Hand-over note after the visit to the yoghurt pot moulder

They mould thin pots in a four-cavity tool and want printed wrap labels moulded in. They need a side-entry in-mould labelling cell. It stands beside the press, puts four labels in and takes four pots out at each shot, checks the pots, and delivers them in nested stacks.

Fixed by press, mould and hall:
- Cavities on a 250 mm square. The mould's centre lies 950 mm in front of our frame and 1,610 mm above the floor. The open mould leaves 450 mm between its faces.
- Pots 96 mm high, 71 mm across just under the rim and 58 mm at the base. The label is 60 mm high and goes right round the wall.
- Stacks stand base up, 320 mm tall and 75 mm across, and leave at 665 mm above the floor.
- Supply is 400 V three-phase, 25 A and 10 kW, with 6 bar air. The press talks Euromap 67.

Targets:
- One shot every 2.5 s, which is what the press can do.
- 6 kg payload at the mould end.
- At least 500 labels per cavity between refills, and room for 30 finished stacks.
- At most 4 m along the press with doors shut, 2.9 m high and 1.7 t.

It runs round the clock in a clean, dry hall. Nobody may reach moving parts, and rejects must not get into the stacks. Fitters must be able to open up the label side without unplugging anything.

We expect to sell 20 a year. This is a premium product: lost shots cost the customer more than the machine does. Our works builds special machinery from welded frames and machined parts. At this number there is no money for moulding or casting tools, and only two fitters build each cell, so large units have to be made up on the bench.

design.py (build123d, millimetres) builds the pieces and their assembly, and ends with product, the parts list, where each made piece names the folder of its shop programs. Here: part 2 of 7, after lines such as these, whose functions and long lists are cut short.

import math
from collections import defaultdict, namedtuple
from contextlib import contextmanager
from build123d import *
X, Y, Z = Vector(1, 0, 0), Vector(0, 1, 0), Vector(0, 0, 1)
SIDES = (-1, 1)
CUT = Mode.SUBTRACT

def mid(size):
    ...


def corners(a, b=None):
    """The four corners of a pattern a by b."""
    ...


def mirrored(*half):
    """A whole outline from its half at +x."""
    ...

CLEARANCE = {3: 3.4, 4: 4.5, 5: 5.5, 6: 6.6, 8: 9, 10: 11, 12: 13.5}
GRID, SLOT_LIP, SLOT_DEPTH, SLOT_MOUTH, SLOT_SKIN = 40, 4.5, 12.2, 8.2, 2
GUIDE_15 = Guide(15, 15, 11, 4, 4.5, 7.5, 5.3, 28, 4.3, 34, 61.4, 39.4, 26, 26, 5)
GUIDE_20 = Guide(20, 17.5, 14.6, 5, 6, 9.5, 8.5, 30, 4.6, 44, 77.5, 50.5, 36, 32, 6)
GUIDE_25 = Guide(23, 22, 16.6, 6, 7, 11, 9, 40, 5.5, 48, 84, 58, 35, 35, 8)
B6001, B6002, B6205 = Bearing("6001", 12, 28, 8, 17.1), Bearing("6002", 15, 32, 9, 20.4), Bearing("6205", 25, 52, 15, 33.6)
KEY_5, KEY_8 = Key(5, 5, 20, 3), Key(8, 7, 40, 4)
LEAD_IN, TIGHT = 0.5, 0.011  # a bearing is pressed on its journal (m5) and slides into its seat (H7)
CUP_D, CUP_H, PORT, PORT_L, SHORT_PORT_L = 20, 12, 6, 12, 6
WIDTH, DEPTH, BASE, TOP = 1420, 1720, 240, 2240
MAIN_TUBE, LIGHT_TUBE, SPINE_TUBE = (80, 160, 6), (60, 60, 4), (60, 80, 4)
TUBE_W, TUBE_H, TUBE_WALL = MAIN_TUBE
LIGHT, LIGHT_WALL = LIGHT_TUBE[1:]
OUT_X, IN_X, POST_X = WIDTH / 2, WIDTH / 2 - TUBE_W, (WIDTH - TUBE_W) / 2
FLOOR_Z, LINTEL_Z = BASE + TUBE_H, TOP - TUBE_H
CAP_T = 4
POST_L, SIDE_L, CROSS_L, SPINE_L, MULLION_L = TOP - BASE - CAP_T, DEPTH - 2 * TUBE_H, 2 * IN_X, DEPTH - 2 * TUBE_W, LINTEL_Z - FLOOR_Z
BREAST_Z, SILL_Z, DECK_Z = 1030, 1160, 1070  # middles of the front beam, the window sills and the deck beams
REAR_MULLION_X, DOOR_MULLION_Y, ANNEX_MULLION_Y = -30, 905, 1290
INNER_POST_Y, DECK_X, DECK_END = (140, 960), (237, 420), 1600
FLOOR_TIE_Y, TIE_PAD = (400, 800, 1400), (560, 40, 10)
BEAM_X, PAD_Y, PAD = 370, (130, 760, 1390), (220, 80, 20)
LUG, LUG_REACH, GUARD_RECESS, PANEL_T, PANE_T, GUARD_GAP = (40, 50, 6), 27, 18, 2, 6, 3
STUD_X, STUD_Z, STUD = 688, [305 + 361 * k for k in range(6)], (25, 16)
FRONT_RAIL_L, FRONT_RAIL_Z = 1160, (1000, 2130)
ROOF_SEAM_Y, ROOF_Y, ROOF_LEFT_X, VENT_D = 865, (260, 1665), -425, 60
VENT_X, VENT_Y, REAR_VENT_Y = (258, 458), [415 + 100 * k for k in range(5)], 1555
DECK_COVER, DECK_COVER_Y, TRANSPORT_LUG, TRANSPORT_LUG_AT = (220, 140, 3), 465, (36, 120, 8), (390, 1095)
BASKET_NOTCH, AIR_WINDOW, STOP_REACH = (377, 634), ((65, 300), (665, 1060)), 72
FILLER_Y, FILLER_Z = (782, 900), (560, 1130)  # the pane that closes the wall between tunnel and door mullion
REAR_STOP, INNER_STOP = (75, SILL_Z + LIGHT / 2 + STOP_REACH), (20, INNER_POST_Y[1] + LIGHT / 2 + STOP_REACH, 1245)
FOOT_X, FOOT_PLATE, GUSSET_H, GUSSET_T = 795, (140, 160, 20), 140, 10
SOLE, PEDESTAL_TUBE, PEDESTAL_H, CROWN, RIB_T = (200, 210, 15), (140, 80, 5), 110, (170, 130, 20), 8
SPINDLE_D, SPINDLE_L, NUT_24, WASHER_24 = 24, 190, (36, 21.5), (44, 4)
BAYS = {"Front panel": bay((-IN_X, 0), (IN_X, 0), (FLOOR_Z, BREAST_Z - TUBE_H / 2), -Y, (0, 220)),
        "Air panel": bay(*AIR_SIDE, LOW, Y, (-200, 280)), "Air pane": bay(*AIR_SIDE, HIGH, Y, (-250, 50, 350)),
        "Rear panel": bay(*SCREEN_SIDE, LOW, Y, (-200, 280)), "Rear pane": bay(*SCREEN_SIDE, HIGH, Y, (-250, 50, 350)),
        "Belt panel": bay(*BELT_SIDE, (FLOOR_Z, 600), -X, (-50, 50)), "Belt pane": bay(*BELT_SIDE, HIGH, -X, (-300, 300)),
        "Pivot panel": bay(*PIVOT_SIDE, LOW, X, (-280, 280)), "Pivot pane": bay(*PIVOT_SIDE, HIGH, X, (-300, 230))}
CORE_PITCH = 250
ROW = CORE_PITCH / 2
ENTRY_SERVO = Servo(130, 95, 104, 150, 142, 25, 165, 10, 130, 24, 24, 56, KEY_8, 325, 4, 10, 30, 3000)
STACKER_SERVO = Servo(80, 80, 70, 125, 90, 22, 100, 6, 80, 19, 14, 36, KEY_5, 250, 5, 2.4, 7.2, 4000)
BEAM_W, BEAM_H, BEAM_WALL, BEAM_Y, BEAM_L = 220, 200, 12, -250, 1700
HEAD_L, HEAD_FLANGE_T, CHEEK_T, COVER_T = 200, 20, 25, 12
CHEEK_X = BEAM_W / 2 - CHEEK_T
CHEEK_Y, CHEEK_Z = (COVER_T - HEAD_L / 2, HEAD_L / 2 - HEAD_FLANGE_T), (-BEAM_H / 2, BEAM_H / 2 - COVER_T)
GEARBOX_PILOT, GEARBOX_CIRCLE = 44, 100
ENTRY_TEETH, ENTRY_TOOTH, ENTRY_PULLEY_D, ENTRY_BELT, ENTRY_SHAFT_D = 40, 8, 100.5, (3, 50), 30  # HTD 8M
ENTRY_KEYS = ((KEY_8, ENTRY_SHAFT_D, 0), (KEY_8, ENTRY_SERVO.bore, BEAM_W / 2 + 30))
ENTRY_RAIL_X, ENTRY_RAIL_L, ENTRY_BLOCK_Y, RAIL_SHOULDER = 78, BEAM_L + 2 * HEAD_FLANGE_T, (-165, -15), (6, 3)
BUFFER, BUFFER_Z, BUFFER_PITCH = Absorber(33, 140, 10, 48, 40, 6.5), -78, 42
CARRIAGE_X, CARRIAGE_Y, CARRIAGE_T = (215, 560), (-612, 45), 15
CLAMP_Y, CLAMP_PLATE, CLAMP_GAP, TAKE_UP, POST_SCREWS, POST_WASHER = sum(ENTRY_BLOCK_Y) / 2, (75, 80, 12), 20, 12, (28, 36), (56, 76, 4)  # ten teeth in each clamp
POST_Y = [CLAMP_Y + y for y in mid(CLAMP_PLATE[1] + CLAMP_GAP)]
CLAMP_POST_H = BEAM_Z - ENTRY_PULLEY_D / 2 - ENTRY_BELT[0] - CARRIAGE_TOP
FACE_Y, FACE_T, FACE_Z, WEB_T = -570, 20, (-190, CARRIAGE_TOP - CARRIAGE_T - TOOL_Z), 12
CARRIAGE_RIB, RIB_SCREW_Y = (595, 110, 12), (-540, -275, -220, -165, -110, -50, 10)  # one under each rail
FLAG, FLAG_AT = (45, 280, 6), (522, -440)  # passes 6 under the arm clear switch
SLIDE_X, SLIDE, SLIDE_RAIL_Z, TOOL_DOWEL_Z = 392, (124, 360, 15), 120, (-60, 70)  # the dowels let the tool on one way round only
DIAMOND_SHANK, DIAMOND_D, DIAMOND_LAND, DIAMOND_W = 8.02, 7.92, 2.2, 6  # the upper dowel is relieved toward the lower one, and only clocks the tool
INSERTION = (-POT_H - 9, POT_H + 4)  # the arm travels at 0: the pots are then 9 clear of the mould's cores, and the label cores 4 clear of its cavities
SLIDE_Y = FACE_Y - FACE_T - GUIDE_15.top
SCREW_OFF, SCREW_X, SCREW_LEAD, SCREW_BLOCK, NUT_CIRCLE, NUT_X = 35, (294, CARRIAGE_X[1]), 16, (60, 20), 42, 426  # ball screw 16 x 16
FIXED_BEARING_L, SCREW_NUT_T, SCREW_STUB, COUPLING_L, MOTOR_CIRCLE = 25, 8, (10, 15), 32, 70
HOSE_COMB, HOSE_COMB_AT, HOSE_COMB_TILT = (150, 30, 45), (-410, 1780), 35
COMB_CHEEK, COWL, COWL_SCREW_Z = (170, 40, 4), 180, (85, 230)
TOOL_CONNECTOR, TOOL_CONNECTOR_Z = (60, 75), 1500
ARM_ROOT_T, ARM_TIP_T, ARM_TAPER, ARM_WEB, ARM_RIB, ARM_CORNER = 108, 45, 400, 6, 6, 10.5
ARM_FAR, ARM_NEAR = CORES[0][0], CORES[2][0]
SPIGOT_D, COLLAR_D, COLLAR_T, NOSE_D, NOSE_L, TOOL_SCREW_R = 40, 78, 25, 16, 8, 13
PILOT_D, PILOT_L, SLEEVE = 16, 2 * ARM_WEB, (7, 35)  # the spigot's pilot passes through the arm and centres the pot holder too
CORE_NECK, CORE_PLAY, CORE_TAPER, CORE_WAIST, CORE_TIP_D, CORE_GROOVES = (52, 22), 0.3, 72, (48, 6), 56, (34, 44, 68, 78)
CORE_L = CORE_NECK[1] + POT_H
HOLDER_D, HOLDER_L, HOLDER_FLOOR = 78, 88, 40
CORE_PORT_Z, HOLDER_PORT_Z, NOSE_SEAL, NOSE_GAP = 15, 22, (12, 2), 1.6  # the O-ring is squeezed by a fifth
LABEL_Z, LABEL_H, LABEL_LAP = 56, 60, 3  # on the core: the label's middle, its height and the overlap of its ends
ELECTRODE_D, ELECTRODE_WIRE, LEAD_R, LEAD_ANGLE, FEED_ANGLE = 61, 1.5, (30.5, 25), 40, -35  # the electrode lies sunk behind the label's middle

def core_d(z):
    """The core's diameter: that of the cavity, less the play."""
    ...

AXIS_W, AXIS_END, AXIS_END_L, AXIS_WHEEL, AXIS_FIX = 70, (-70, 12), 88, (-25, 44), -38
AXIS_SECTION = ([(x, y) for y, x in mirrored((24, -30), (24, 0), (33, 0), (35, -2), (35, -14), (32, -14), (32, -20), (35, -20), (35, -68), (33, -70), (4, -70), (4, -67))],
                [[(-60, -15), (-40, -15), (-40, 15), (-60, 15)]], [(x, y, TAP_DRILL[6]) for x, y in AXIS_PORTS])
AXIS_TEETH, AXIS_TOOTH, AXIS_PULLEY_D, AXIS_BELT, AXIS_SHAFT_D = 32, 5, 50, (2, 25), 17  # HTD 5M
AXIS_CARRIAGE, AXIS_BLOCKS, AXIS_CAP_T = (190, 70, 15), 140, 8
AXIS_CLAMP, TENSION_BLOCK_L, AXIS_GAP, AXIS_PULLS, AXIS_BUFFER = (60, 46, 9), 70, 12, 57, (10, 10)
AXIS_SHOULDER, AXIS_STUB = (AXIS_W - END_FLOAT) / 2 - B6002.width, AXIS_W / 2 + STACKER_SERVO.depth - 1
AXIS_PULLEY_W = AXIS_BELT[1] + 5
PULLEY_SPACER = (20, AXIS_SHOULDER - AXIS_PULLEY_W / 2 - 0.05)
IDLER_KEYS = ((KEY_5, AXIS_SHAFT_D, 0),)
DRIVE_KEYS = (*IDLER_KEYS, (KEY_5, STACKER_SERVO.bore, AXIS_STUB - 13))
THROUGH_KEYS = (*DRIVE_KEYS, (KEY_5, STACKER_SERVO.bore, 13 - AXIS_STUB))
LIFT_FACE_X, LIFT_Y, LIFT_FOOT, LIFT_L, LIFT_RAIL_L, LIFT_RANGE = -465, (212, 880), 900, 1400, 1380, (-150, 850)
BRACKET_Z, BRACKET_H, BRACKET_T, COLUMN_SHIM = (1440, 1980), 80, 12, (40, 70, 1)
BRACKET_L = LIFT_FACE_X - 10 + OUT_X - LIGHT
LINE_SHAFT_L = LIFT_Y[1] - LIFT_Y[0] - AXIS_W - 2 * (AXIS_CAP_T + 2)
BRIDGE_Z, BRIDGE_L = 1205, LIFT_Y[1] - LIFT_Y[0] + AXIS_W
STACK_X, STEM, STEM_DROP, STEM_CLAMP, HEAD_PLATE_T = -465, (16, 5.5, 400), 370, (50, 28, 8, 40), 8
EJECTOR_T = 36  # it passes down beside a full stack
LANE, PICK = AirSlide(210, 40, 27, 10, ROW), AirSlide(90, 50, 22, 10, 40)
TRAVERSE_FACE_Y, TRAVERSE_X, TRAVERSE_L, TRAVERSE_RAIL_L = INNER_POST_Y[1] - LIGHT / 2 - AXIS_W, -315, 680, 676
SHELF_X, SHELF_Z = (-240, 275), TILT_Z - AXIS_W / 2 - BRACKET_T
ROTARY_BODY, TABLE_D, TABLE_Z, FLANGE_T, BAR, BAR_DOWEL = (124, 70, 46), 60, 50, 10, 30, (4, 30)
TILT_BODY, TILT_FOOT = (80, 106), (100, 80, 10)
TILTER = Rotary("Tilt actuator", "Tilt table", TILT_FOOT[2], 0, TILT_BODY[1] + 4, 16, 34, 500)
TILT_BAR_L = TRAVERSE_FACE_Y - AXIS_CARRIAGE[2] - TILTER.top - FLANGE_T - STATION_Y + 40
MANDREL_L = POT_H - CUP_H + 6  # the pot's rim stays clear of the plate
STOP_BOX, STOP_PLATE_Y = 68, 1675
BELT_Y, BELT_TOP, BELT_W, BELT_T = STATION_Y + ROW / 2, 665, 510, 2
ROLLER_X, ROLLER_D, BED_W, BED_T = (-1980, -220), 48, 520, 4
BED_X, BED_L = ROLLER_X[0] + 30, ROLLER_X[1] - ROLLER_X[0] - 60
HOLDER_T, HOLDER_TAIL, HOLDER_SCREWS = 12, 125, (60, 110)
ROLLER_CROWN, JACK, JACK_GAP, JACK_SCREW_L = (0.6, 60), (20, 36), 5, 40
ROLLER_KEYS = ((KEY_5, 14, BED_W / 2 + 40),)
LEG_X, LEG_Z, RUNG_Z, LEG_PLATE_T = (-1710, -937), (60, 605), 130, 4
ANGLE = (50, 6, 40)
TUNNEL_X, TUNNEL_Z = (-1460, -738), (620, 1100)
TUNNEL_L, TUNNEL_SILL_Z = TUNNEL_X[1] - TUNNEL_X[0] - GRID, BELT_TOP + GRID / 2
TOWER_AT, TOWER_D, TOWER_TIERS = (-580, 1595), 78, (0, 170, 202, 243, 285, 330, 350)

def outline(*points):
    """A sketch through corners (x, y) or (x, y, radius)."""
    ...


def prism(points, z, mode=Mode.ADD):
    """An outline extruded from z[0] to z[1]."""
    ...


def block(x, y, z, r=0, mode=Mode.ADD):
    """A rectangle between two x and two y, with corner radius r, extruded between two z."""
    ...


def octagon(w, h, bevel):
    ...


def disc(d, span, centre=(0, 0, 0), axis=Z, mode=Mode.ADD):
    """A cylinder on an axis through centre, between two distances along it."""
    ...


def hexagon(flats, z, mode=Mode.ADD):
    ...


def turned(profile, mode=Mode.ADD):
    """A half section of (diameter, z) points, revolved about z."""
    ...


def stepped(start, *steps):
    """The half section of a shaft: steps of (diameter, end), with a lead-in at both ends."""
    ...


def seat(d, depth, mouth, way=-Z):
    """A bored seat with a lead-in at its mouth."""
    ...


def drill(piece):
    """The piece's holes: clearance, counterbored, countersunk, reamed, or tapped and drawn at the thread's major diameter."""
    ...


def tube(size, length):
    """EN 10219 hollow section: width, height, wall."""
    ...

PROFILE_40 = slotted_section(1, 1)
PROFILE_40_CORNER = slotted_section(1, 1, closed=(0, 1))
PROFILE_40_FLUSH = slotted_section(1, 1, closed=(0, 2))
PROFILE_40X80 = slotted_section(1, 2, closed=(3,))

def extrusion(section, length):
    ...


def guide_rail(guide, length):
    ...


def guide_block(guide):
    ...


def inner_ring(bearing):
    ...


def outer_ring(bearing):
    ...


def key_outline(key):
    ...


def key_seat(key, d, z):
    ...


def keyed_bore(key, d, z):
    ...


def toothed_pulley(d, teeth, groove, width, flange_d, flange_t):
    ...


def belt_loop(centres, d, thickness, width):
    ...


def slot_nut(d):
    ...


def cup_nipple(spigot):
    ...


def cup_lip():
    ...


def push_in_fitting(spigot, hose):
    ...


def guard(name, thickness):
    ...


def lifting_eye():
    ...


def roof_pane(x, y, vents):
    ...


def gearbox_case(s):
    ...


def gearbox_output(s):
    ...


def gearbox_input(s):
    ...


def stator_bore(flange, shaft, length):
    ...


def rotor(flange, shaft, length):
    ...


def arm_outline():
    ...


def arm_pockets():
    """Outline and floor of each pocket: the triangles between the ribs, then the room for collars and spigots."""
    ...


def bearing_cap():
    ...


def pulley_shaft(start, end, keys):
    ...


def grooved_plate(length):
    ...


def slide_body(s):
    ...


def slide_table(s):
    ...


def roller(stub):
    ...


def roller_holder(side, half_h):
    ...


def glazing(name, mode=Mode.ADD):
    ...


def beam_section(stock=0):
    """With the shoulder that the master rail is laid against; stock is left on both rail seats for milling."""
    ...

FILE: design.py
def panel_socket():
    block(mid(44), mid(110), (0, 4), 5)
    block(mid(40), mid(80), (4, 30), 6)
    block(mid(34), mid(74), (14, 30), 3, CUT)
    disc(24, (-15, 0))


def tower_tier(k):
    disc(TOWER_D, TOWER_TIERS[k:k + 2])


# -------- Pieces ----------------------------------------------------------------------------------------------


def make_slot_nut_m4():
    with BuildPart() as nut:
        slot_nut(4)
    return nut.part


def make_slot_nut_m5():
    with BuildPart() as nut:
        slot_nut(5)
    return nut.part


def make_slot_nut_m6():
    with BuildPart() as nut:
        slot_nut(6)
    return nut.part


def make_slot_nut_m8():
    with BuildPart() as nut:
        slot_nut(8)
    return nut.part


def make_inner_ring_6001():
    with BuildPart() as ring:
        inner_ring(B6001)
    return ring.part


def make_outer_ring_6001():
    with BuildPart() as ring:
        outer_ring(B6001)
    return ring.part


def make_inner_ring_6002():
    with BuildPart() as ring:
        inner_ring(B6002)
    return ring.part


def make_outer_ring_6002():
    with BuildPart() as ring:
        outer_ring(B6002)
    return ring.part


def make_inner_ring_6205():
    with BuildPart() as ring:
        inner_ring(B6205)
    return ring.part


def make_outer_ring_6205():
    with BuildPart() as ring:
        outer_ring(B6205)
    return ring.part


def make_small_key():
    with BuildPart() as piece:
        extrude(key_outline(KEY_5), amount=KEY_5.h)
    return piece.part


def make_large_key():
    with BuildPart() as piece:
        extrude(key_outline(KEY_8), amount=KEY_8.h)
    return piece.part


def make_suction_cup():
    with BuildPart() as cup:
        cup_nipple(PORT_L)
        cup_lip()
    return cup.part


def make_label_cup():
    with BuildPart() as cup:
        cup_nipple(SHORT_PORT_L)
    return cup.part


def make_label_cup_lip():
    with BuildPart() as lip:
        cup_lip()
    return lip.part


def make_air_fitting():
    with BuildPart() as fitting:
        push_in_fitting(PORT_L, 6)
    return fitting.part


def make_small_air_fitting():
    with BuildPart() as fitting:
        push_in_fitting(SHORT_PORT_L, 4)
    return fitting.part


def make_front_left_post():
    with BuildPart() as post:
        tube(MAIN_TUBE, POST_L)
        drill("Front left post")
    return post.part


def make_front_right_post():
    with BuildPart() as post:
        tube(MAIN_TUBE, POST_L)
        drill("Front right post")
    return post.part


def make_rear_left_post():
    with BuildPart() as post:
        tube(MAIN_TUBE, POST_L)
        drill("Rear left post")
    return post.part


def make_rear_right_post():
    with BuildPart() as post:
        tube(MAIN_TUBE, POST_L)
        drill("Rear right post")
    return post.part


def make_post_cap():
    with BuildPart() as cap:
        block(mid(TUBE_W), mid(TUBE_H), (0, CAP_T), 2 * TUBE_WALL)
    return cap.part


def make_left_top_beam():
    with BuildPart() as beam:
        tube(MAIN_TUBE, SIDE_L)
        drill("Left top beam")
    return beam.part


def make_right_top_beam():
    with BuildPart() as beam:
        tube(MAIN_TUBE, SIDE_L)
        drill("Right top beam")
    return beam.part


def make_bottom_side_beam():
    with BuildPart() as beam:
        tube(MAIN_TUBE, SIDE_L)
        drill("Bottom side beam")
    return beam.part


def make_front_beam():
    with BuildPart() as beam:
        tube(MAIN_TUBE, CROSS_L)
        drill("Front beam")
    return beam.part


def make_breast_beam():
    with BuildPart() as beam:
        tube(MAIN_TUBE, CROSS_L)
        drill("Breast beam")
    return beam.part


def make_rear_top_beam():
    with BuildPart() as beam:
        tube(MAIN_TUBE, CROSS_L)
        drill("Rear top beam")
    return beam.part


def make_bottom_cross_beam():
    with BuildPart() as beam:
        tube(MAIN_TUBE, CROSS_L)
        drill("Bottom cross beam")
    return beam.part


def make_roof_beam():
    with BuildPart() as beam:
        tube(MAIN_TUBE, SPINE_L)
        drill("Roof beam")
    return beam.part


def make_roof_spine():
    with BuildPart() as spine:
        tube(SPINE_TUBE, SPINE_L)
        drill("Roof spine")
    return spine.part


def make_floor_spine():
    with BuildPart() as spine:
        tube(SPINE_TUBE, SPINE_L)
        drill("Floor spine")
    return spine.part


def make_camera_post():
    with BuildPart() as post:
        tube(LIGHT_TUBE, TOP - SPINE_TUBE[1] - FLOOR_Z)
        drill("Camera post")
    return post.part


def make_traverse_post():
    with BuildPart() as post:
        tube(LIGHT_TUBE, TOP - SPINE_TUBE[1] - FLOOR_Z)
        drill("Traverse post")
    return post.part


def make_mullion():
    with BuildPart() as mullion:
        tube(LIGHT_TUBE, MULLION_L)
        drill("Mullion")
    return mullion.part


def make_door_mullion():
    with BuildPart() as mullion:
        tube(LIGHT_TUBE, MULLION_L)
        drill("Door mullion")
    return mullion.part


def make_air_sill():
    with BuildPart() as sill:
        tube(LIGHT_TUBE, BAYS["Air pane"].w)
        drill("Air sill")
    return sill.part


def make_rear_sill():
    with BuildPart() as sill:
        tube(LIGHT_TUBE, BAYS["Rear pane"].w)
        drill("Rear sill")
    return sill.part


def make_belt_sill():
    with BuildPart() as sill:
        tube(LIGHT_TUBE, BAYS["Belt pane"].w)
        drill("Belt sill")
    return sill.part


def make_pivot_sill():
    with BuildPart() as sill:
        tube(LIGHT_TUBE, BAYS["Pivot pane"].w)
        drill("Pivot sill")
    return sill.part


def make_deck_bearer():
    with BuildPart() as bearer:
        tube(LIGHT_TUBE, IN_X - REAR_MULLION_X + LIGHT / 2)
        drill("Deck bearer")
    return bearer.part


def make_deck_beam():
    with BuildPart() as beam:
        tube(LIGHT_TUBE, DECK_END - TUBE_W)
        drill("Deck beam")
    return beam.part


def make_trough_beam():
    with BuildPart() as beam:
        tube(LIGHT_TUBE, DECK_END - TUBE_W)
        drill("Trough beam")
    return beam.part


def make_floor_tie():
    with BuildPart() as tie:
        tube(LIGHT_TUBE, IN_X - LIGHT / 2)
        drill("Floor tie")
    return tie.part


def make_tie_pad():
    with BuildPart() as pad:
        block(mid(TIE_PAD[0]), mid(TIE_PAD[1]), (0, TIE_PAD[2]), 4)
        drill("Tie pad")
    return pad.part


def make_shelf_leg():
    with BuildPart() as leg:
        tube(LIGHT_TUBE, SHELF_Z - DECK_Z - LIGHT / 2)
        drill("Shelf leg")
    return leg.part


def make_traverse_shelf():
    with BuildPart() as shelf:
        block(SHELF_X, (0, AXIS_W), (0, BRACKET_T), 3)
        drill("Traverse shelf")
    return shelf.part


def make_column_bracket():
    """The four brackets are faced and drilled after welding."""
    with BuildPart() as bracket:
        block((0, BRACKET_L), mid(BRACKET_H), (0, BRACKET_T))
        drill("Column bracket")
    return bracket.part


def make_column_shim():
    """Picked in steps of 0.05 to fill the gap that is left once the lift's rails are parallel"""
    with BuildPart() as shim:
        block(mid(COLUMN_SHIM[0]), mid(COLUMN_SHIM[1]), (0, COLUMN_SHIM[2]), 3)
        drill("Column shim")
    return shim.part


def make_beam_pad():
    """The three pads are milled to one plane after welding."""
    with BuildPart() as pad:
        block(mid(PAD[0]), mid(PAD[1]), (0, PAD[2]))
        drill("Beam pad")
    return pad.part


def make_frame_eye():
    with BuildPart() as eye:
        lifting_eye()
    return eye.part


def make_guard_lug():
    with BuildPart() as lug:
        prism([(0, -LUG[1] / 2), (LUG[0], -LUG[1] / 2, 5), (LUG[0], LUG[1] / 2, 5), (0, LUG[1] / 2)], (0, LUG[2]))
        drill("Guard lug")
    return lug.part


def make_stop_plate():
    with BuildPart() as plate:
        block(mid(STOP_BOX), (-STOP_REACH, STOP_BOX / 2), (0, LUG[2]), 2)
        drill("Stop plate")
    return plate.part


def make_foot_plate():
    with BuildPart() as plate:
        length, w, t = FOOT_PLATE
        prism([(0, -w / 2), (length, -w / 2, 12), (length, w / 2, 12), (0, w / 2)], (0, t))
        disc(SPINDLE_D + 2, (0, t), (FOOT_X - OUT_X, 0, 0), mode=CUT)
        drill("Foot plate")
    return plate.part


def make_foot_gusset():
    with BuildPart() as gusset:
        prism([(0, 0), (100, 0), (100, 10), (10, GUSSET_H), (0, GUSSET_H)], (0, GUSSET_T))
    return gusset.part


def make_pedestal_sole():
    with BuildPart() as sole:
        block(mid(SOLE[0]), mid(SOLE[1]), (0, SOLE[2]), 8)
        for x, y in corners(SOLE[0] - 50, SOLE[1] - 50):  # for M16 floor anchors, which come with the site
            disc(18, (0, SOLE[2]), (x, y, 0), mode=CUT)
    return sole.part


def make_pedestal_tube():
    with BuildPart() as piece:
        tube(PEDESTAL_TUBE, PEDESTAL_H)
    return piece.part


def make_pedestal_rib():
    with BuildPart() as rib:
        prism([(0, 0), (58, 0), (58, 8), (18, PEDESTAL_H), (0, PEDESTAL_H)], (0, RIB_T))
    return rib.part


def make_pedestal_crown():
    with BuildPart() as crown:
        block(mid(CROWN[0]), mid(CROWN[1]), (0, CROWN[2]), 10)
        drill("Pedestal crown")
    return crown.part


def make_spindle():
    with BuildPart() as spindle:
        disc(SPINDLE_D, (-SPINDLE_L, 0))
    return spindle.part


def make_spindle_nut():
    with BuildPart() as nut:
        hexagon(NUT_24[0], (0, NUT_24[1]))
        disc(SPINDLE_D, (0, NUT_24[1]), mode=CUT)
    return nut.part


def make_spindle_washer():
    with BuildPart() as washer:
        disc(WASHER_24[0], (0, WASHER_24[1]))
        disc(SPINDLE_D + 1, (0, WASHER_24[1]), mode=CUT)
    return washer.part


def make_guard_stud():
    """The guard between cell and press hooks over these."""
    with BuildPart() as stud:
        d, length = STUD
        turned([(CLEARANCE[6], 0), (d - 8, 0), (d - 8, length / 2), (d, length / 2), (d, length - 1), (d - 2, length), (CLEARANCE[6], length)])
    return stud.part


def make_front_rail():
    with BuildPart() as rail:
        extrusion(PROFILE_40, FRONT_RAIL_L)
        drill("Front rail")
    return rail.part


def make_transport_lug():
    """The carriage is lashed to it for shipping."""
    with BuildPart() as lug:
        w, h, t = TRANSPORT_LUG
        block(mid(w), mid(h), (0, t), 6)
        disc(12, (0, t), (0, h / 2 - w / 2, 0), mode=CUT)
        drill("Transport lug")
    return lug.part


def make_front_panel():
    with BuildPart() as panel:
        guard("Front panel", PANEL_T)
        block((BASKET_NOTCH[0], OUT_X), (-FLOOR_Z, BASKET_NOTCH[1] - BAYS["Front panel"].middle.Z), (0, PANEL_T), 6, CUT)
        drill("Front panel")
    return panel.part


def make_air_panel():
    with BuildPart() as panel:
        middle, (x, z) = BAYS["Air panel"].middle, AIR_WINDOW
        guard("Air panel", PANEL_T)
        block((middle.X - x[1], middle.X - x[0]), (z[0] - middle.Z, z[1] - middle.Z), (0, PANEL_T), 25, CUT)
        drill("Air panel")
    return panel.part


def make_rear_panel():
    with BuildPart() as panel:
        guard("Rear panel", PANEL_T)
        drill("Rear panel")
    return panel.part


def make_belt_panel():
    with BuildPart() as panel:
        guard("Belt panel", PANEL_T)
        drill("Belt panel")
    return panel.part


def make_pivot_panel():
    with BuildPart() as panel:
        guard("Pivot panel", PANEL_T)
        drill("Pivot panel")
    return panel.part


def make_air_pane():
    with BuildPart() as pane:
        x, y = BAYS["Air pane"].middle.X - REAR_STOP[0], REAR_STOP[1] - BAYS["Air pane"].middle.Z
        half = STOP_BOX / 2 + GUARD_GAP
        guard("Air pane", PANE_T)
        block((x - half, x + half), (y - half, y + half), (0, PANE_T), 6, CUT)
        drill("Air pane")
    return pane.part


def make_rear_pane():
    with BuildPart() as pane:
        guard("Rear pane", PANE_T)
        drill("Rear pane")
    return pane.part


def make_belt_pane():
    with BuildPart() as pane:
        guard("Belt pane", PANE_T)
        drill("Belt pane")
    return pane.part


def make_filler_pane():
    with BuildPart() as pane:
        block(mid(FILLER_Y[1] - FILLER_Y[0]), mid(FILLER_Z[1] - FILLER_Z[0]), (0, PANE_T), 4)
        drill("Filler pane")
    return pane.part


def make_pivot_pane():
    with BuildPart() as pane:
        guard("Pivot pane", PANE_T)
        drill("Pivot pane")
    return pane.part


def make_front_right_roof_pane():
    with BuildPart() as pane:
        roof_pane((2, IN_X - 15), (ROOF_Y[0], ROOF_SEAM_Y), [(x, y) for x in VENT_X for y in VENT_Y])
        drill("Front right roof pane")
    return pane.part


def make_rear_right_roof_pane():
    with BuildPart() as pane:
        roof_pane((2, IN_X - 15), (ROOF_SEAM_Y, ROOF_Y[1]), [(x, 955) for x in VENT_X] + [(100, REAR_VENT_Y), (200, REAR_VENT_Y)])
        drill("Rear right roof pane")
    return pane.part


def make_front_left_roof_pane():
    with BuildPart() as pane:
        roof_pane((ROOF_LEFT_X, -2), (DEPTH - ROOF_Y[1] - 15, ROOF_SEAM_Y), [])
        drill("Front left roof pane")
    return pane.part


def make_rear_left_roof_pane():
    with BuildPart() as pane:
        roof_pane((ROOF_LEFT_X, -2), (ROOF_SEAM_Y, ROOF_Y[1] + 15), [(-100, REAR_VENT_Y), (-200, REAR_VENT_Y)])
        drill("Rear left roof pane")
    return pane.part


def make_main_beam():
    with BuildPart() as beam:
        extrusion(beam_section(), BEAM_L)
        drill("Main beam")
    return beam.part


def make_head_flange():
    with BuildPart() as flange:
        block(mid(BEAM_W), (0.5 - BEAM_H / 2, BEAM_H / 2), (0, HEAD_FLANGE_T))  # clear of the rails' ends
        block(mid(ENTRY_BELT[1] + 20), mid(ENTRY_PULLEY_D + 11.5), (0, HEAD_FLANGE_T), 9, CUT)
        drill("Head flange")
    return flange.part


def make_drive_cheek():
    with BuildPart() as cheek:
        block([-y for y in reversed(CHEEK_Y)], CHEEK_Z, (0, CHEEK_T))
        seat(B6205.outside, B6205.width, (0, 0, CHEEK_T))
        disc(GEARBOX_PILOT, (0, CHEEK_T), mode=CUT)
        drill("Drive cheek")
    return cheek.part


def make_blind_cheek():
    with BuildPart() as cheek:
        block(CHEEK_Y, CHEEK_Z, (0, CHEEK_T))
        seat(B6205.outside, B6205.width, (0, 0, CHEEK_T))
        disc(GEARBOX_PILOT, (CHEEK_T - B6205.width - 2, CHEEK_T), mode=CUT)
        drill("Blind cheek")
    return cheek.part


def make_head_lid():
    with BuildPart() as lid:
        block(mid(BEAM_W), CHEEK_Y, (0, COVER_T))
        drill("Head lid")
    return lid.part


def make_head_cover():
    with BuildPart() as cover:
        block(mid(BEAM_W), mid(BEAM_H), (0, COVER_T), 2)
        drill("Head cover")
    return cover.part


def make_entry_shaft():
    with BuildPart() as shaft:
        outer = CHEEK_X + B6205.width
        turned(stepped(-outer, (B6205.bore + TIGHT, -CHEEK_X), (ENTRY_SHAFT_D, CHEEK_X), (B6205.bore + TIGHT, outer), (ENTRY_SERVO.bore, BEAM_W / 2 + ENTRY_SERVO.depth - 1)))
        for key in ENTRY_KEYS:
            key_seat(*key)
    return shaft.part


def make_entry_pulley():
    with BuildPart() as pulley:
        toothed_pulley(ENTRY_PULLEY_D, ENTRY_TEETH, 5, ENTRY_BELT[1] + 4, 112, 3)
        keyed_bore(KEY_8, ENTRY_SHAFT_D, mid(70))
    return pulley.part


def make_entry_belt():
    with BuildPart() as belt:
        belt_loop(BEAM_L + HEAD_L, ENTRY_PULLEY_D, *ENTRY_BELT)
    return belt.part


def make_entry_gearbox():
    with BuildPart() as gearbox:
        gearbox_case(ENTRY_SERVO)
        disc(GEARBOX_PILOT - 0.05, (-4, 0))
        disc(ENTRY_SERVO.bore + 12.2, (-4, 0), mode=CUT)
        drill("Entry gearbox")
    return gearbox.part


def make_entry_gearbox_output():
    with BuildPart() as output:
        gearbox_output(ENTRY_SERVO)
    return output.part


def make_entry_gearbox_input():
    with BuildPart() as piece:
        gearbox_input(ENTRY_SERVO)
    return piece.part


def make_entry_motor():
    """The motor in the square cowl of its fan."""
    with BuildPart() as motor:
        s = ENTRY_SERVO
        disc(s.pilot - 0.05, (-3.5, 0))
        prism(octagon(COWL, COWL, 20), (0, s.motor_l))
        stator_bore(s.flange, s.shaft, s.motor_l)
        for d in range(40, 150, 20):  # fan grille
            turned([(d, s.motor_l - 4), (d + 12, s.motor_l - 4), (d + 12, s.motor_l), (d, s.motor_l)], CUT)
        disc(28, (0, COWL / 2 + 25), (0, 0, 30), X)  # M23 socket
        drill("Entry motor")
    return motor.part


def make_entry_rotor():
    with BuildPart() as piece:
        rotor(ENTRY_SERVO.flange, ENTRY_SERVO.shaft, ENTRY_SERVO.motor_l)
    return piece.part


def make_end_buffer():
    with BuildPart() as buffer:
        tip = BUFFER.nose + BUFFER.stroke
        turned(stepped(BUFFER.nose - BUFFER.length, (BUFFER.d, BUFFER.nose), (10, tip - 10), (25, tip)))
    return buffer.part


def make_buffer_ring():
    with BuildPart() as ring:
        disc(BUFFER.nut, (0, BUFFER.nut_t))
        disc(BUFFER.d, (0, BUFFER.nut_t), mode=CUT)
    return ring.part


def make_entry_rail():
    with BuildPart() as rail:
        guide_rail(GUIDE_25, ENTRY_RAIL_L)
    return rail.part


def make_entry_block():
    with BuildPart() as piece:
        guide_block(GUIDE_25)
        drill("Entry block")
    return piece.part


def make_entry_belt_clamp():
    with BuildPart() as clamp:
        block(mid(CLAMP_PLATE[0]), mid(CLAMP_PLATE[1]), (0, CLAMP_PLATE[2]))
        drill("Entry belt clamp")
    return clamp.part


def make_clamp_post():
    with BuildPart() as post:
        block(mid(CLAMP_PLATE[0]), mid(CLAMP_PLATE[1]), (0, CLAMP_POST_H))
        drill("Clamp post")
    return post.part


def make_tension_post():
    """Holds the belt's other end, and is drawn toward the clamp post before its foot is screwed tight."""
    with BuildPart() as post:
        block(mid(CLAMP_PLATE[0]), mid(CLAMP_PLATE[1]), (0, CLAMP_POST_H))
        drill("Tension post")
    return post.part


def make_post_washer():
    with BuildPart() as washer:
        block(mid(POST_WASHER[0]), mid(POST_WASHER[1]), (0, POST_WASHER[2]), 5)
        drill("Post washer")
    return washer.part


def make_carriage_plate():
    with BuildPart() as plate:
        (left, right), (front, back) = [x - BEAM_X for x in CARRIAGE_X], CARRIAGE_Y
        prism([(left, front, 5), (right, front, 5), (right, -290, 20), (110, -220, 20), (110, back, 10), (-110, back, 10), (-110, -220, 20), (left, -290, 20)], (0, CARRIAGE_T))
        block((-70, 125), (-500, -300), (0, CARRIAGE_T), 30, CUT)
        with BuildSketch() as slots:
            with Locations(*[(x, POST_Y[1] + y - TAKE_UP / 2) for x, y in corners(*POST_SCREWS)]):
                SlotCenterToCenter(TAKE_UP, CLEARANCE[10], rotation=90)
        extrude(slots.sketch, amount=CARRIAGE_T, mode=CUT)
        drill("Carriage plate")
    return plate.part


def make_carriage_rib():
    """Carries the tool's overhang from the face back to the guide blocks."""
    with BuildPart() as rib:
        length, h, t = CARRIAGE_RIB
        prism([(0, 0), (0, -h), (430, -h, 60), (length, -h / 2, 10), (length, 0)], (0, t))
        for x in (40, 150, 260):
            block((x, x + 85), (-80, -35), (0, t), 20, CUT)
        drill("Carriage rib")
    return rib.part


def make_switch_flag():
    with BuildPart() as flag:
        block(mid(FLAG[0]), mid(FLAG[1]), (0, FLAG[2]), 4)
        drill("Switch flag")
    return flag.part


def make_carriage_face():
    with BuildPart() as face:
        block([x - SLIDE_X for x in CARRIAGE_X], FACE_Z, (0, FACE_T))
        reach = SCREW_BLOCK[1] / 2 + AXIS_BUFFER[1] + 2  # the slot's ends stop the buffers on the nut bracket
        block([NUT_X - SLIDE_X + end + side * reach for side, end in zip(SIDES, INSERTION)], mid(72), (0, FACE_T), 9, CUT)
        for side in SIDES:
            block((-145, 135), sorted((side * 52, side * 92)), (4, FACE_T), 12, CUT)
        drill("Carriage face")
    return face.part


def make_carriage_web():
    """The curved brace behind the face; the left one carries the insertion motor."""
    with BuildPart() as web:
        prism([(0, FACE_Z[0]), (55, FACE_Z[0], 30), (215, 40, 200), (285, 140, 30), (285, FACE_Z[1]), (0, FACE_Z[1])], (0, WEB_T))
        disc(50, (0, WEB_T), (SCREW_OFF, 0, 0), mode=CUT)
        prism([(85, -45, 12), (190, 105, 12), (85, 105, 12)], (0, WEB_T), CUT)
        block((22, 58), (-150, -55), (0, WEB_T), 17, CUT)
        drill("Carriage web")
    return web.part


def make_hose_comb():
    with BuildPart() as comb:
        block(mid(HOSE_COMB[0]), mid(HOSE_COMB[1]), (0, HOSE_COMB[2]), 3)
        for z in (9, 21, 33):
            block(mid(HOSE_COMB[0]), (HOSE_COMB[1] / 2 - 4, HOSE_COMB[1] / 2), (z, z + 3), mode=CUT)
        drill("Hose comb")
    return comb.part


def make_comb_cheek():
    with BuildPart() as cheek:
        block(mid(COMB_CHEEK[0]), mid(COMB_CHEEK[1]), (0, COMB_CHEEK[2]), 8)
        drill("Comb cheek")
    return cheek.part


def make_tool_connector():
    with BuildPart() as connector:
        block(mid(SLIDE[2]), mid(TOOL_CONNECTOR[0] + 24), (0, 6), 2)
        block(mid(SLIDE[2]), mid(TOOL_CONNECTOR[0]), (6, TOOL_CONNECTOR[1]))
        for y in mid(TOOL_CONNECTOR[0] / 3):  # between the ribs
            block((-SLIDE[2] / 2, 3 - SLIDE[2] / 2), (y - 4, y + 4), (12, TOOL_CONNECTOR[1] - 6), mode=CUT)
        drill("Tool connector")
    return connector.part


def make_insertion_rail():
    with BuildPart() as rail:
        guide_rail(GUIDE_15, CARRIAGE_X[1] - CARRIAGE_X[0])
    return rail.part


def make_insertion_block():
    with BuildPart() as piece:
        guide_block(GUIDE_15)
        drill("Insertion block")
    return piece.part


def make_tool_slide():
    with BuildPart() as slide:
        block(mid(SLIDE[0]), mid(SLIDE[1]), (0, SLIDE[2]), 5)
        drill("Tool slide")
    return slide.part


def make_screw_bearing_block():
    """The screw's far bearing floats in it."""
    with BuildPart() as piece:
        block(mid(SCREW_BLOCK[0] + 6), mid(SCREW_BLOCK[0] + 6), (0, WEB_T), 8)
        seat(B6001.outside, B6001.width + 1, (0, 0, WEB_T))
        disc(22, (0, WEB_T), mode=CUT)
        drill("Screw bearing block")
    return piece.part


def make_fixed_bearing_housing():
    with BuildPart() as housing:
        w = SCREW_BLOCK[0]
        prism([(-SCREW_OFF, -w / 2), (20, -w / 2, 6), (20, w / 2, 6), (-SCREW_OFF, w / 2)], (0, FIXED_BEARING_L))
        disc(19.2, (0, FIXED_BEARING_L), mode=CUT)
        disc(22.2, (4.95, FIXED_BEARING_L - 4.95), mode=CUT)
        drill("Fixed bearing housing")
    return housing.part


def make_fixed_bearing_rings():
    """The inner rings and their spacers, with the lock nut that draws them against the screw's shoulder."""
    with BuildPart() as rings:
        disc(19, (0, FIXED_BEARING_L))
        disc(22, (5, FIXED_BEARING_L - 5))
        hexagon(19, (-SCREW_NUT_T, 0))
        disc(B6001.bore, (-SCREW_NUT_T, FIXED_BEARING_L), mode=CUT)
    return rings.part


def make_nut_bracket():
    with BuildPart() as bracket:
        reach, (w, t) = FACE_Y + SCREW_OFF - SLIDE_Y, SCREW_BLOCK
        prism([(-reach, -w / 2), (28, -w / 2, 12), (28, w / 2, 12), (-reach, w / 2)], (0, t))
        seat(32, t, (0, 0, t))
        drill("Nut bracket")
    return bracket.part


def make_ball_screw():
    with BuildPart() as piece:
        length, journal, (stub_d, stub_l) = SCREW_X[1] - SCREW_X[0], FIXED_BEARING_L + SCREW_NUT_T + 1, SCREW_STUB
        turned(stepped(-journal - stub_l, (stub_d, -journal), (B6001.bore, 0), (16, length), (B6001.bore + TIGHT, length + 10)))
    return piece.part


def make_ball_nut():
    with BuildPart() as nut:
        turned([(16.1, -10), (53, -10), (53, 0), (31.95, 0), (31.95, 28), (16.1, 28)])
        drill("Ball nut")
    return nut.part


def make_screw_coupling():
    with BuildPart() as coupling:
        end, bore = COUPLING_L, SCREW_STUB[0]
        turned([(14, 0), (32, 0), (32, 11), (27, 11), (27, end - 11), (32, end - 11), (32, end), (bore, end), (bore, end / 2), (14, end / 2)])
    return coupling.part


def make_insertion_motor():
    with BuildPart() as motor:
        disc(49.95, (-3, 0))
        block(mid(60), mid(60), (0, 8), 4)
        prism(octagon(60, 60, 19), (8, 110))
        stator_bore(60, 14, 110)
        disc(16, (0, 45), (0, 0, 90), X)  # M12 socket
        drill("Insertion motor")
    return motor.part


def make_insertion_rotor():
    with BuildPart() as piece:
        rotor(60, 14, 110)
    return piece.part


def make_tool_arm():
    """A wedge with a thin back and a truss of ribs."""
    with BuildPart() as arm:
        extrude(arm_outline(), amount=ARM_ROOT_T, dir=Z)
        for pocket, floor in arm_pockets():
            extrude(Pos(0, 0, floor) * pocket, amount=ARM_ROOT_T, dir=Z, mode=CUT)
        wedge = outline((0, ARM_ROOT_T), (-ARM_TAPER, ARM_TIP_T), (ARM_FAR - 60, ARM_TIP_T), (ARM_FAR - 60, ARM_ROOT_T))
        extrude(Plane.XZ * wedge, amount=SLIDE[1], both=True, mode=CUT)
        drill("Tool arm")
    return arm.part


def make_tool_dowel():
    with BuildPart() as dowel:
        turned(stepped(0, (8, 20)))
    return dowel.part


def make_diamond_pin():
    with BuildPart() as pin:
        turned(stepped(0, (DIAMOND_SHANK, 12), (DIAMOND_D, 20)))
        for side in SIDES:
            prism(mirrored((0, side * DIAMOND_W / 2), (4, side * DIAMOND_LAND / 2), (4, side * DIAMOND_W)), (12, 20), CUT)
    return pin.part


def make_core_spigot():
    with BuildPart() as spigot:
        shank = ARM_TIP_T - ARM_WEB + 1
        turned(stepped(-PILOT_L, (PILOT_D - 0.03, 0), (SPIGOT_D, shank), (COLLAR_D, shank + COLLAR_T), (NOSE_D - 0.05, shank + COLLAR_T + NOSE_L)))
        drill("Core spigot")
    return spigot.part


def make_screw_sleeve():
    """Takes the screw's preload off the acetal"""
    with BuildPart() as sleeve:
        disc(SLEEVE[0], (0, SLEEVE[1]))
        disc(CLEARANCE[5], (0, SLEEVE[1]), mode=CUT)
    return sleeve.part


def make_label_core():
    """Follows the cavity's taper. Vacuum in four ring grooves holds the label, which covers the electrode in the fifth."""
    with BuildPart() as core:
        (neck_d, neck_l), (waist_d, waist_l), tip = CORE_NECK, CORE_WAIST, CORE_TIP_D
        floors = sorted([(z, round(core_d(z)) - 2) for z in CORE_GROOVES] + [(LABEL_Z, ELECTRODE_D)])
        grooves = [p for z, d in floors for p in ((core_d(z - 1), z - 1), (d, z - 1), (d, z + 1), (core_d(z + 1), z + 1))]
        end = neck_l + CORE_TAPER
        turned([(0, NOSE_L + NOSE_GAP), (NOSE_D, NOSE_L + NOSE_GAP), (NOSE_D, 0), (neck_d, 0), CORE_NECK, (core_d(neck_l), neck_l), *grooves, (core_d(end), end),
                (waist_d, end), (waist_d, end + waist_l), (tip, end + waist_l), (tip, CORE_L - 2), (tip - 4, CORE_L), (40, CORE_L), (40, CORE_L - 5), (0, CORE_L - 5)])
        drill("Label core")
    return core.part


def make_core_seal():
    with BuildPart() as seal:
        Torus(sum(NOSE_SEAL) / 2, NOSE_SEAL[1] / 2)
    return seal.part


def make_charging_electrode():
    """Its tang pierces the end of the high-voltage lead."""
    with BuildPart() as electrode:
        r = (ELECTRODE_D + ELECTRODE_WIRE) / 2
        with BuildSketch(Plane.XZ.rotated((0, 0, -5))) as wire:
            with Locations((r, 0)):
                Circle(ELECTRODE_WIRE / 2)
        revolve(wire.sketch, Axis.Z, 345)
        disc(1.2, (LEAD_R[1] - 1, r), axis=X)
    return electrode.part


def make_pot_holder():
    with BuildPart() as holder:
        seat_l = PILOT_L - ARM_WEB + 1
        turned([(0, seat_l), (PILOT_D, seat_l), (PILOT_D, 0), (HOLDER_D - 2, 0), (HOLDER_D, 1), (HOLDER_D, HOLDER_L - 1), (HOLDER_D - 2, HOLDER_L),
                (68, HOLDER_L), (58, HOLDER_FLOOR), (0, HOLDER_FLOOR)])
        drill("Pot holder")
    return holder.part


def make_lift_column():
    with BuildPart() as column:
        extrusion(AXIS_SECTION, LIFT_L)
        drill("Lift column")
    return column.part


def make_traverse_beam():
    with BuildPart() as beam:
        extrusion(AXIS_SECTION, TRAVERSE_L)
        drill("Traverse beam")
    return beam.part


def make_lift_rail():
    with BuildPart() as rail:
        guide_rail(GUIDE_20, LIFT_RAIL_L)
    return rail.part


def make_lift_block():
    with BuildPart() as piece:
        guide_block(GUIDE_20)
        drill("Lift block")
    return piece.part

def make_traverse_rail():
    with BuildPart() as rail:
        guide_rail(GUIDE_20, TRAVERSE_RAIL_L)
    return rail.part


def make_traverse_block():
    with BuildPart() as piece:
        guide_block(GUIDE_20)
        drill("Traverse block")
    return piece.part


def make_lift_belt():
    with BuildPart() as belt:
        belt_loop(LIFT_L + 2 * AXIS_WHEEL[1], AXIS_PULLEY_D, *AXIS_BELT)
    return belt.part


def make_traverse_belt():
    with BuildPart() as belt:
        belt_loop(TRAVERSE_L + 2 * AXIS_WHEEL[1], AXIS_PULLEY_D, *AXIS_BELT)
    return belt.part


def make_pulley_housing():
    """The pulley turns about z; the profile is screwed to the open end at -x."""
    with BuildPart() as housing:
        block((-AXIS_WHEEL[1], AXIS_END_L - AXIS_WHEEL[1]), [x - AXIS_WHEEL[0] for x in AXIS_END], mid(AXIS_W))
        seat(B6002.outside, AXIS_W, (0, 0, AXIS_W / 2))
        pocket = outline(*mirrored((32, -19, 8.5), (32, 19, 8.5)))
        extrude(Plane.YZ.offset(-AXIS_WHEEL[1]) * pocket, amount=AXIS_WHEEL[1] + 30, dir=X, mode=CUT)
        drill("Pulley housing")
    return housing.part


def make_bearing_cap():
    with BuildPart() as cap:
        bearing_cap()
        drill("Bearing cap")
    return cap.part


def make_tapped_cap():
    with BuildPart() as cap:
        bearing_cap()
        drill("Tapped cap")
    return cap.part


def make_stacker_pulley():
    with BuildPart() as pulley:
        toothed_pulley(AXIS_PULLEY_D, AXIS_TEETH, 3, AXIS_PULLEY_W - 3, 55, 1.5)
        keyed_bore(KEY_5, AXIS_SHAFT_D, mid(40))
    return pulley.part


def make_pulley_spacer():
    """Between the pulley and a bearing's inner ring."""
    with BuildPart() as spacer:
        disc(PULLEY_SPACER[0], (0, PULLEY_SPACER[1]))
        disc(AXIS_SHAFT_D + 0.2, (0, PULLEY_SPACER[1]), mode=CUT)
    return spacer.part


def make_idler_shaft():
    with BuildPart() as shaft:
        pulley_shaft(AXIS_W / 2, AXIS_W / 2, IDLER_KEYS)
    return shaft.part


def make_drive_shaft():
    with BuildPart() as shaft:
        pulley_shaft(AXIS_W / 2, AXIS_STUB, DRIVE_KEYS)
    return shaft.part


def make_through_shaft():
    with BuildPart() as shaft:
        pulley_shaft(AXIS_STUB, AXIS_STUB, THROUGH_KEYS)
    return shaft.part


def make_line_shaft():
    with BuildPart() as shaft:
        turned(stepped(0, (40, 35), (30, LINE_SHAFT_L - 35), (40, LINE_SHAFT_L)))
        keyed_bore(KEY_5, STACKER_SERVO.bore, (0, 28))
        keyed_bore(KEY_5, STACKER_SERVO.bore, (LINE_SHAFT_L - 28, LINE_SHAFT_L))
    return shaft.part


def make_axis_carriage():
    """One end of the belt lies in the groove, which faces the blocks."""
    with BuildPart() as carriage:
        grooved_plate(AXIS_CARRIAGE[0])
        drill("Axis carriage")
    return carriage.part


def make_tension_block():
    """Holds the belt's other end, and is drawn toward the carriage."""
    with BuildPart() as piece:
        grooved_plate(TENSION_BLOCK_L)
        drill("Tension block")
    return piece.part


def make_lock_nut():
    with BuildPart() as nut:
        hexagon(8, (0, 4.7))
        disc(5, (0, 4.7), mode=CUT)
    return nut.part


def make_axis_buffer():
    with BuildPart() as buffer:
        turned(stepped(-8, (4, 0), AXIS_BUFFER))
    return buffer.part


def make_stacker_belt_clamp():
    with BuildPart() as clamp:
        block(mid(AXIS_CLAMP[0]), mid(AXIS_CLAMP[1]), (0, AXIS_CLAMP[2]))
        drill("Stacker belt clamp")
    return clamp.part


def make_stacker_gearbox():
    with BuildPart() as gearbox:
        gearbox_case(STACKER_SERVO)
        drill("Stacker gearbox")
    return gearbox.part


def make_stacker_gearbox_output():
    with BuildPart() as output:
        gearbox_output(STACKER_SERVO)
    return output.part


def make_stacker_gearbox_input():
    with BuildPart() as piece:
        gearbox_input(STACKER_SERVO)
    return piece.part


def make_stacker_motor():
    with BuildPart() as motor:
        s = STACKER_SERVO
        disc(s.pilot - 0.05, (-3, 0))
        block(mid(s.flange), mid(s.flange), (0, 22), 8)
        seam = s.motor_l - 50  # of the encoder's cover
        for side, span in ((s.flange, (22, seam)), (s.flange - 2, (seam, seam + 2)), (s.flange, (seam + 2, s.motor_l))):
            prism(octagon(side, side, 10), span)
        for x, y in corners(s.flange - 6):
            disc(12, (22, seam), (x, y, 0), mode=CUT)
        stator_bore(s.flange, s.shaft, s.motor_l)
        disc(28, (0, s.flange / 2 + 35), (0, 0, s.motor_l - 25), -X)  # M23 socket
        drill("Stacker motor")
    return motor.part


def make_stacker_rotor():
    with BuildPart() as piece:
        rotor(STACKER_SERVO.flange, STACKER_SERVO.shaft, STACKER_SERVO.motor_l)
    return piece.part


def make_lift_bridge():
    with BuildPart() as bridge:
        extrusion(PROFILE_40X80, BRIDGE_L)
        drill("Lift bridge")
    return bridge.part


def make_lane_slide_body():
    with BuildPart() as body:
        slide_body(LANE)
        drill("Lane slide body")
    return body.part


def make_lane_slide_table():
    with BuildPart() as table:
        slide_table(LANE)
        drill("Lane slide table")
    return table.part


def make_stacking_plate():
    with BuildPart() as plate:
        block(mid(CORE_PITCH + 60), mid(CORE_PITCH + 40), (0, HEAD_PLATE_T), 12)
        for y in ((-105, -12), (12, 105)):
            block((-120, -5), y, (0, HEAD_PLATE_T), 12, CUT)
            block((72, 125), y, (0, HEAD_PLATE_T), 12, CUT)
        drill("Stacking plate")
    return plate.part


def make_suction_stem():
    with BuildPart() as stem:
        d, wall, length = STEM
        disc(d, (0, length))
        disc(d - 2 * wall, (0, length), mode=CUT)
        drill("Suction stem")
    return stem.part


def make_stem_clamp():
    with BuildPart() as clamp:
        length, w, t, _ = STEM_CLAMP
        block(mid(length), mid(w), (0, t), 12)
        disc(w - 1, (t, 2 * t))
        disc(STEM[0], (0, 2 * t), mode=CUT)
        block(mid(1.5), (0, w), (0, 2 * t), mode=CUT)
        drill("Stem clamp")
    return clamp.part


def make_vacuum_ejector():
    with BuildPart() as ejector:
        prism(mirrored((45, -100, 6), (45, 72, 40)), (0, EJECTOR_T))
        drill("Vacuum ejector")
    return ejector.part


def make_rotary_actuator():
    with BuildPart() as actuator:
        block(mid(ROTARY_BODY[0]), mid(ROTARY_BODY[1]), (0, ROTARY_BODY[2]), 4)
        turned([(0, 9.9), (66.1, 9.9), (66.1, 20.1), (TABLE_D + 0.1, 20.1), (TABLE_D + 0.1, TABLE_Z), (0, TABLE_Z)], CUT)
        drill("Rotary actuator")
    return actuator.part


def make_rotary_table():
    with BuildPart() as table:
        turned([(0, 10), (66, 10), (66, 20), (TABLE_D, 20), (TABLE_D, TABLE_Z), (0, TABLE_Z)])
        drill("Rotary table")
    return table.part


def make_tilt_actuator():
    with BuildPart() as actuator:
        d, length = TILT_BODY
        block(mid(TILT_FOOT[0]), mid(TILT_FOOT[1]), (0, TILT_FOOT[2]), 4)
        disc(d, (0, length))
        disc(16, (0, d / 2 + 12), (0, 0, 75), -Y)  # M12 socket
        disc(TABLE_D + 0.1, (length - 26.1, length), mode=CUT)
        disc(68.1, (length - 16.1, length - 5.9), mode=CUT)
        drill("Tilt actuator")
    return actuator.part


def make_tilt_table():
    with BuildPart() as table:
        disc(TABLE_D, (TILT_BODY[1] - 26, TILTER.top))
        disc(68, (TILT_BODY[1] - 16, TILT_BODY[1] - 6))
        drill("Tilt table")
    return table.part


def make_bar_dowel():
    with BuildPart() as dowel:
        turned(stepped(0, BAR_DOWEL))
    return dowel.part


def make_bar_flange():
    with BuildPart() as flange:
        turned(stepped(0, (TABLE_D, FLANGE_T)))
        drill("Bar flange")
    return flange.part


def make_tilt_bar():
    with BuildPart() as bar:
        block(mid(BAR), mid(BAR), (0, TILT_BAR_L))
        drill("Tilt bar")
    return bar.part


def make_handover_plate():
    with BuildPart() as plate:
        edge = ROW + 25
        prism(mirrored((45, -CORE_PITCH - BAR / 2, 8), (edge, -edge, 25), (edge, edge, 25)), (0, HEAD_PLATE_T))
        prism([(x, y, 15) for x, y in octagon(CORE_PITCH, CORE_PITCH, 45)], (0, HEAD_PLATE_T), CUT)
        prism(mirrored((35, -CORE_PITCH + 30, 10), (100, -edge, 10)), (0, HEAD_PLATE_T), CUT)
        drill("Handover plate")
    return plate.part


def make_mandrel():
    """Enters the pot and holds it from inside."""
    with BuildPart() as mandrel:
        turned([(5, 0), (40, 0), (40, 45), (62, 45), (62, 50), (55, MANDREL_L), (5, MANDREL_L)])
        drill("Mandrel")
    return mandrel.part


def make_conveyor_side():
    with BuildPart() as side:
        extrusion(PROFILE_40, BED_L)
        drill("Conveyor side")
    return side.part


def make_conveyor_rung():
    with BuildPart() as rung:
        extrusion(PROFILE_40, BED_W - 2 * GRID)
        drill("Conveyor rung")
    return rung.part


def make_conveyor_leg():
    with BuildPart() as leg:
        extrusion(PROFILE_40, LEG_Z[1] - LEG_Z[0])
        drill("Conveyor leg")
    return leg.part


def make_conveyor_tie():
    with BuildPart() as tie:
        extrusion(PROFILE_40, GRID / 2 - OUT_X - LEG_X[1])
        drill("Conveyor tie")
    return tie.part


def make_slider_bed():
    with BuildPart() as bed:
        block((0, BED_L), mid(BED_W), (0, BED_T), 2)
        drill("Slider bed")
    return bed.part


def make_leg_plate():
    with BuildPart() as plate:
        prism(mirrored((24, -300, 4), (24, -80, 10), (65, -25, 10), (65, 18, 4)), (0, LEG_PLATE_T))
        drill("Leg plate")
    return plate.part


def make_conveyor_foot():
    with BuildPart() as foot:
        turned([(0, -20), (8, -20), (8, 0), (14, 0), (14, 6), (8, 6), (8, LEG_Z[0] - 20), (18, LEG_Z[0] - 20), (44, LEG_Z[0] - 6), (44, LEG_Z[0]), (0, LEG_Z[0])])
    return foot.part


def make_left_roller_holder():
    with BuildPart() as holder:
        roller_holder(-1, ROLLER_D / 2 + 4)
        drill("Left roller holder")
    return holder.part


def make_right_roller_holder():
    with BuildPart() as holder:
        roller_holder(1, ROLLER_D / 2 + 4)
        drill("Right roller holder")
    return holder.part


def make_gearmotor_holder():
    with BuildPart() as holder:
        roller_holder(-1, 42)
        drill("Gearmotor holder")
    return holder.part


def make_jack_block():
    """Its screw pushes the idler's holder along the slot, to tension and track the belt."""
    with BuildPart() as piece:
        block((0, JACK[0]), mid(JACK[1]), (0, HOLDER_T), 2)
        drill("Jack block")
    return piece.part


def make_jack_screw():
    with BuildPart() as piece:
        hexagon(8, (0, 3.5))
        disc(5, (-JACK_SCREW_L, 0))
    return piece.part


def make_idler_roller():
    with BuildPart() as piece:
        roller(())
    return piece.part


def make_drive_roller():
    with BuildPart() as piece:
        roller([(ROLLER_KEYS[0][1], BED_W / 2 + 55)])
        key_seat(*ROLLER_KEYS[0])
    return piece.part


def make_conveyor_belt():
    with BuildPart() as belt:
        belt_loop(ROLLER_X[1] - ROLLER_X[0], ROLLER_D, BELT_T, BELT_W)
    return belt.part


def make_conveyor_gearmotor():
    with BuildPart() as gearmotor:
        block(mid(80), (-55, 40), (0, 64), 10)
        disc(96, (55, 230), (25, 0, 52), -Y)
        block((-5, 55), (-190, -120), (90, 125), 5)  # terminal box
        turned([(0, 0), (24.1, 0), (24.1, 21.9), (56.1, 21.9), (56.1, 42.1), (24.1, 42.1), (24.1, 64), (0, 64)], CUT)
        drill("Conveyor gearmotor")
    return gearmotor.part


def make_worm_wheel():
    with BuildPart() as wheel:
        turned(stepped(1, (24, 22), (56, 42), (24, 63)))
        keyed_bore(KEY_5, ROLLER_KEYS[0][1], (0, 64))
    return wheel.part


def make_angle_bracket():
    with BuildPart() as bracket:
        leg, wall, length = ANGLE
        prism([(0, 0), (leg, 0), (leg, wall), (wall, wall), (wall, leg), (0, leg)], (0, length))
        drill("Angle bracket")
    return bracket.part


def make_tunnel_post():
    with BuildPart() as post:
        extrusion(PROFILE_40_FLUSH, TUNNEL_Z[1] - TUNNEL_Z[0])
        drill("Tunnel post")
    return post.part


def make_tunnel_rail():
    with BuildPart() as rail:
        extrusion(PROFILE_40_CORNER, TUNNEL_L)
        drill("Tunnel rail")
    return rail.part


def make_tunnel_lintel():
    with BuildPart() as lintel:
        extrusion(PROFILE_40_CORNER, BED_W)
        drill("Tunnel lintel")
    return lintel.part


def make_corner_cube():
    with BuildPart() as cube:
        block(mid(GRID), mid(GRID), mid(GRID), 1.5)
        drill("Corner cube")
    return cube.part


def make_tunnel_side_pane():
    with BuildPart() as pane:
        glazing("Tunnel side")
    return pane.part
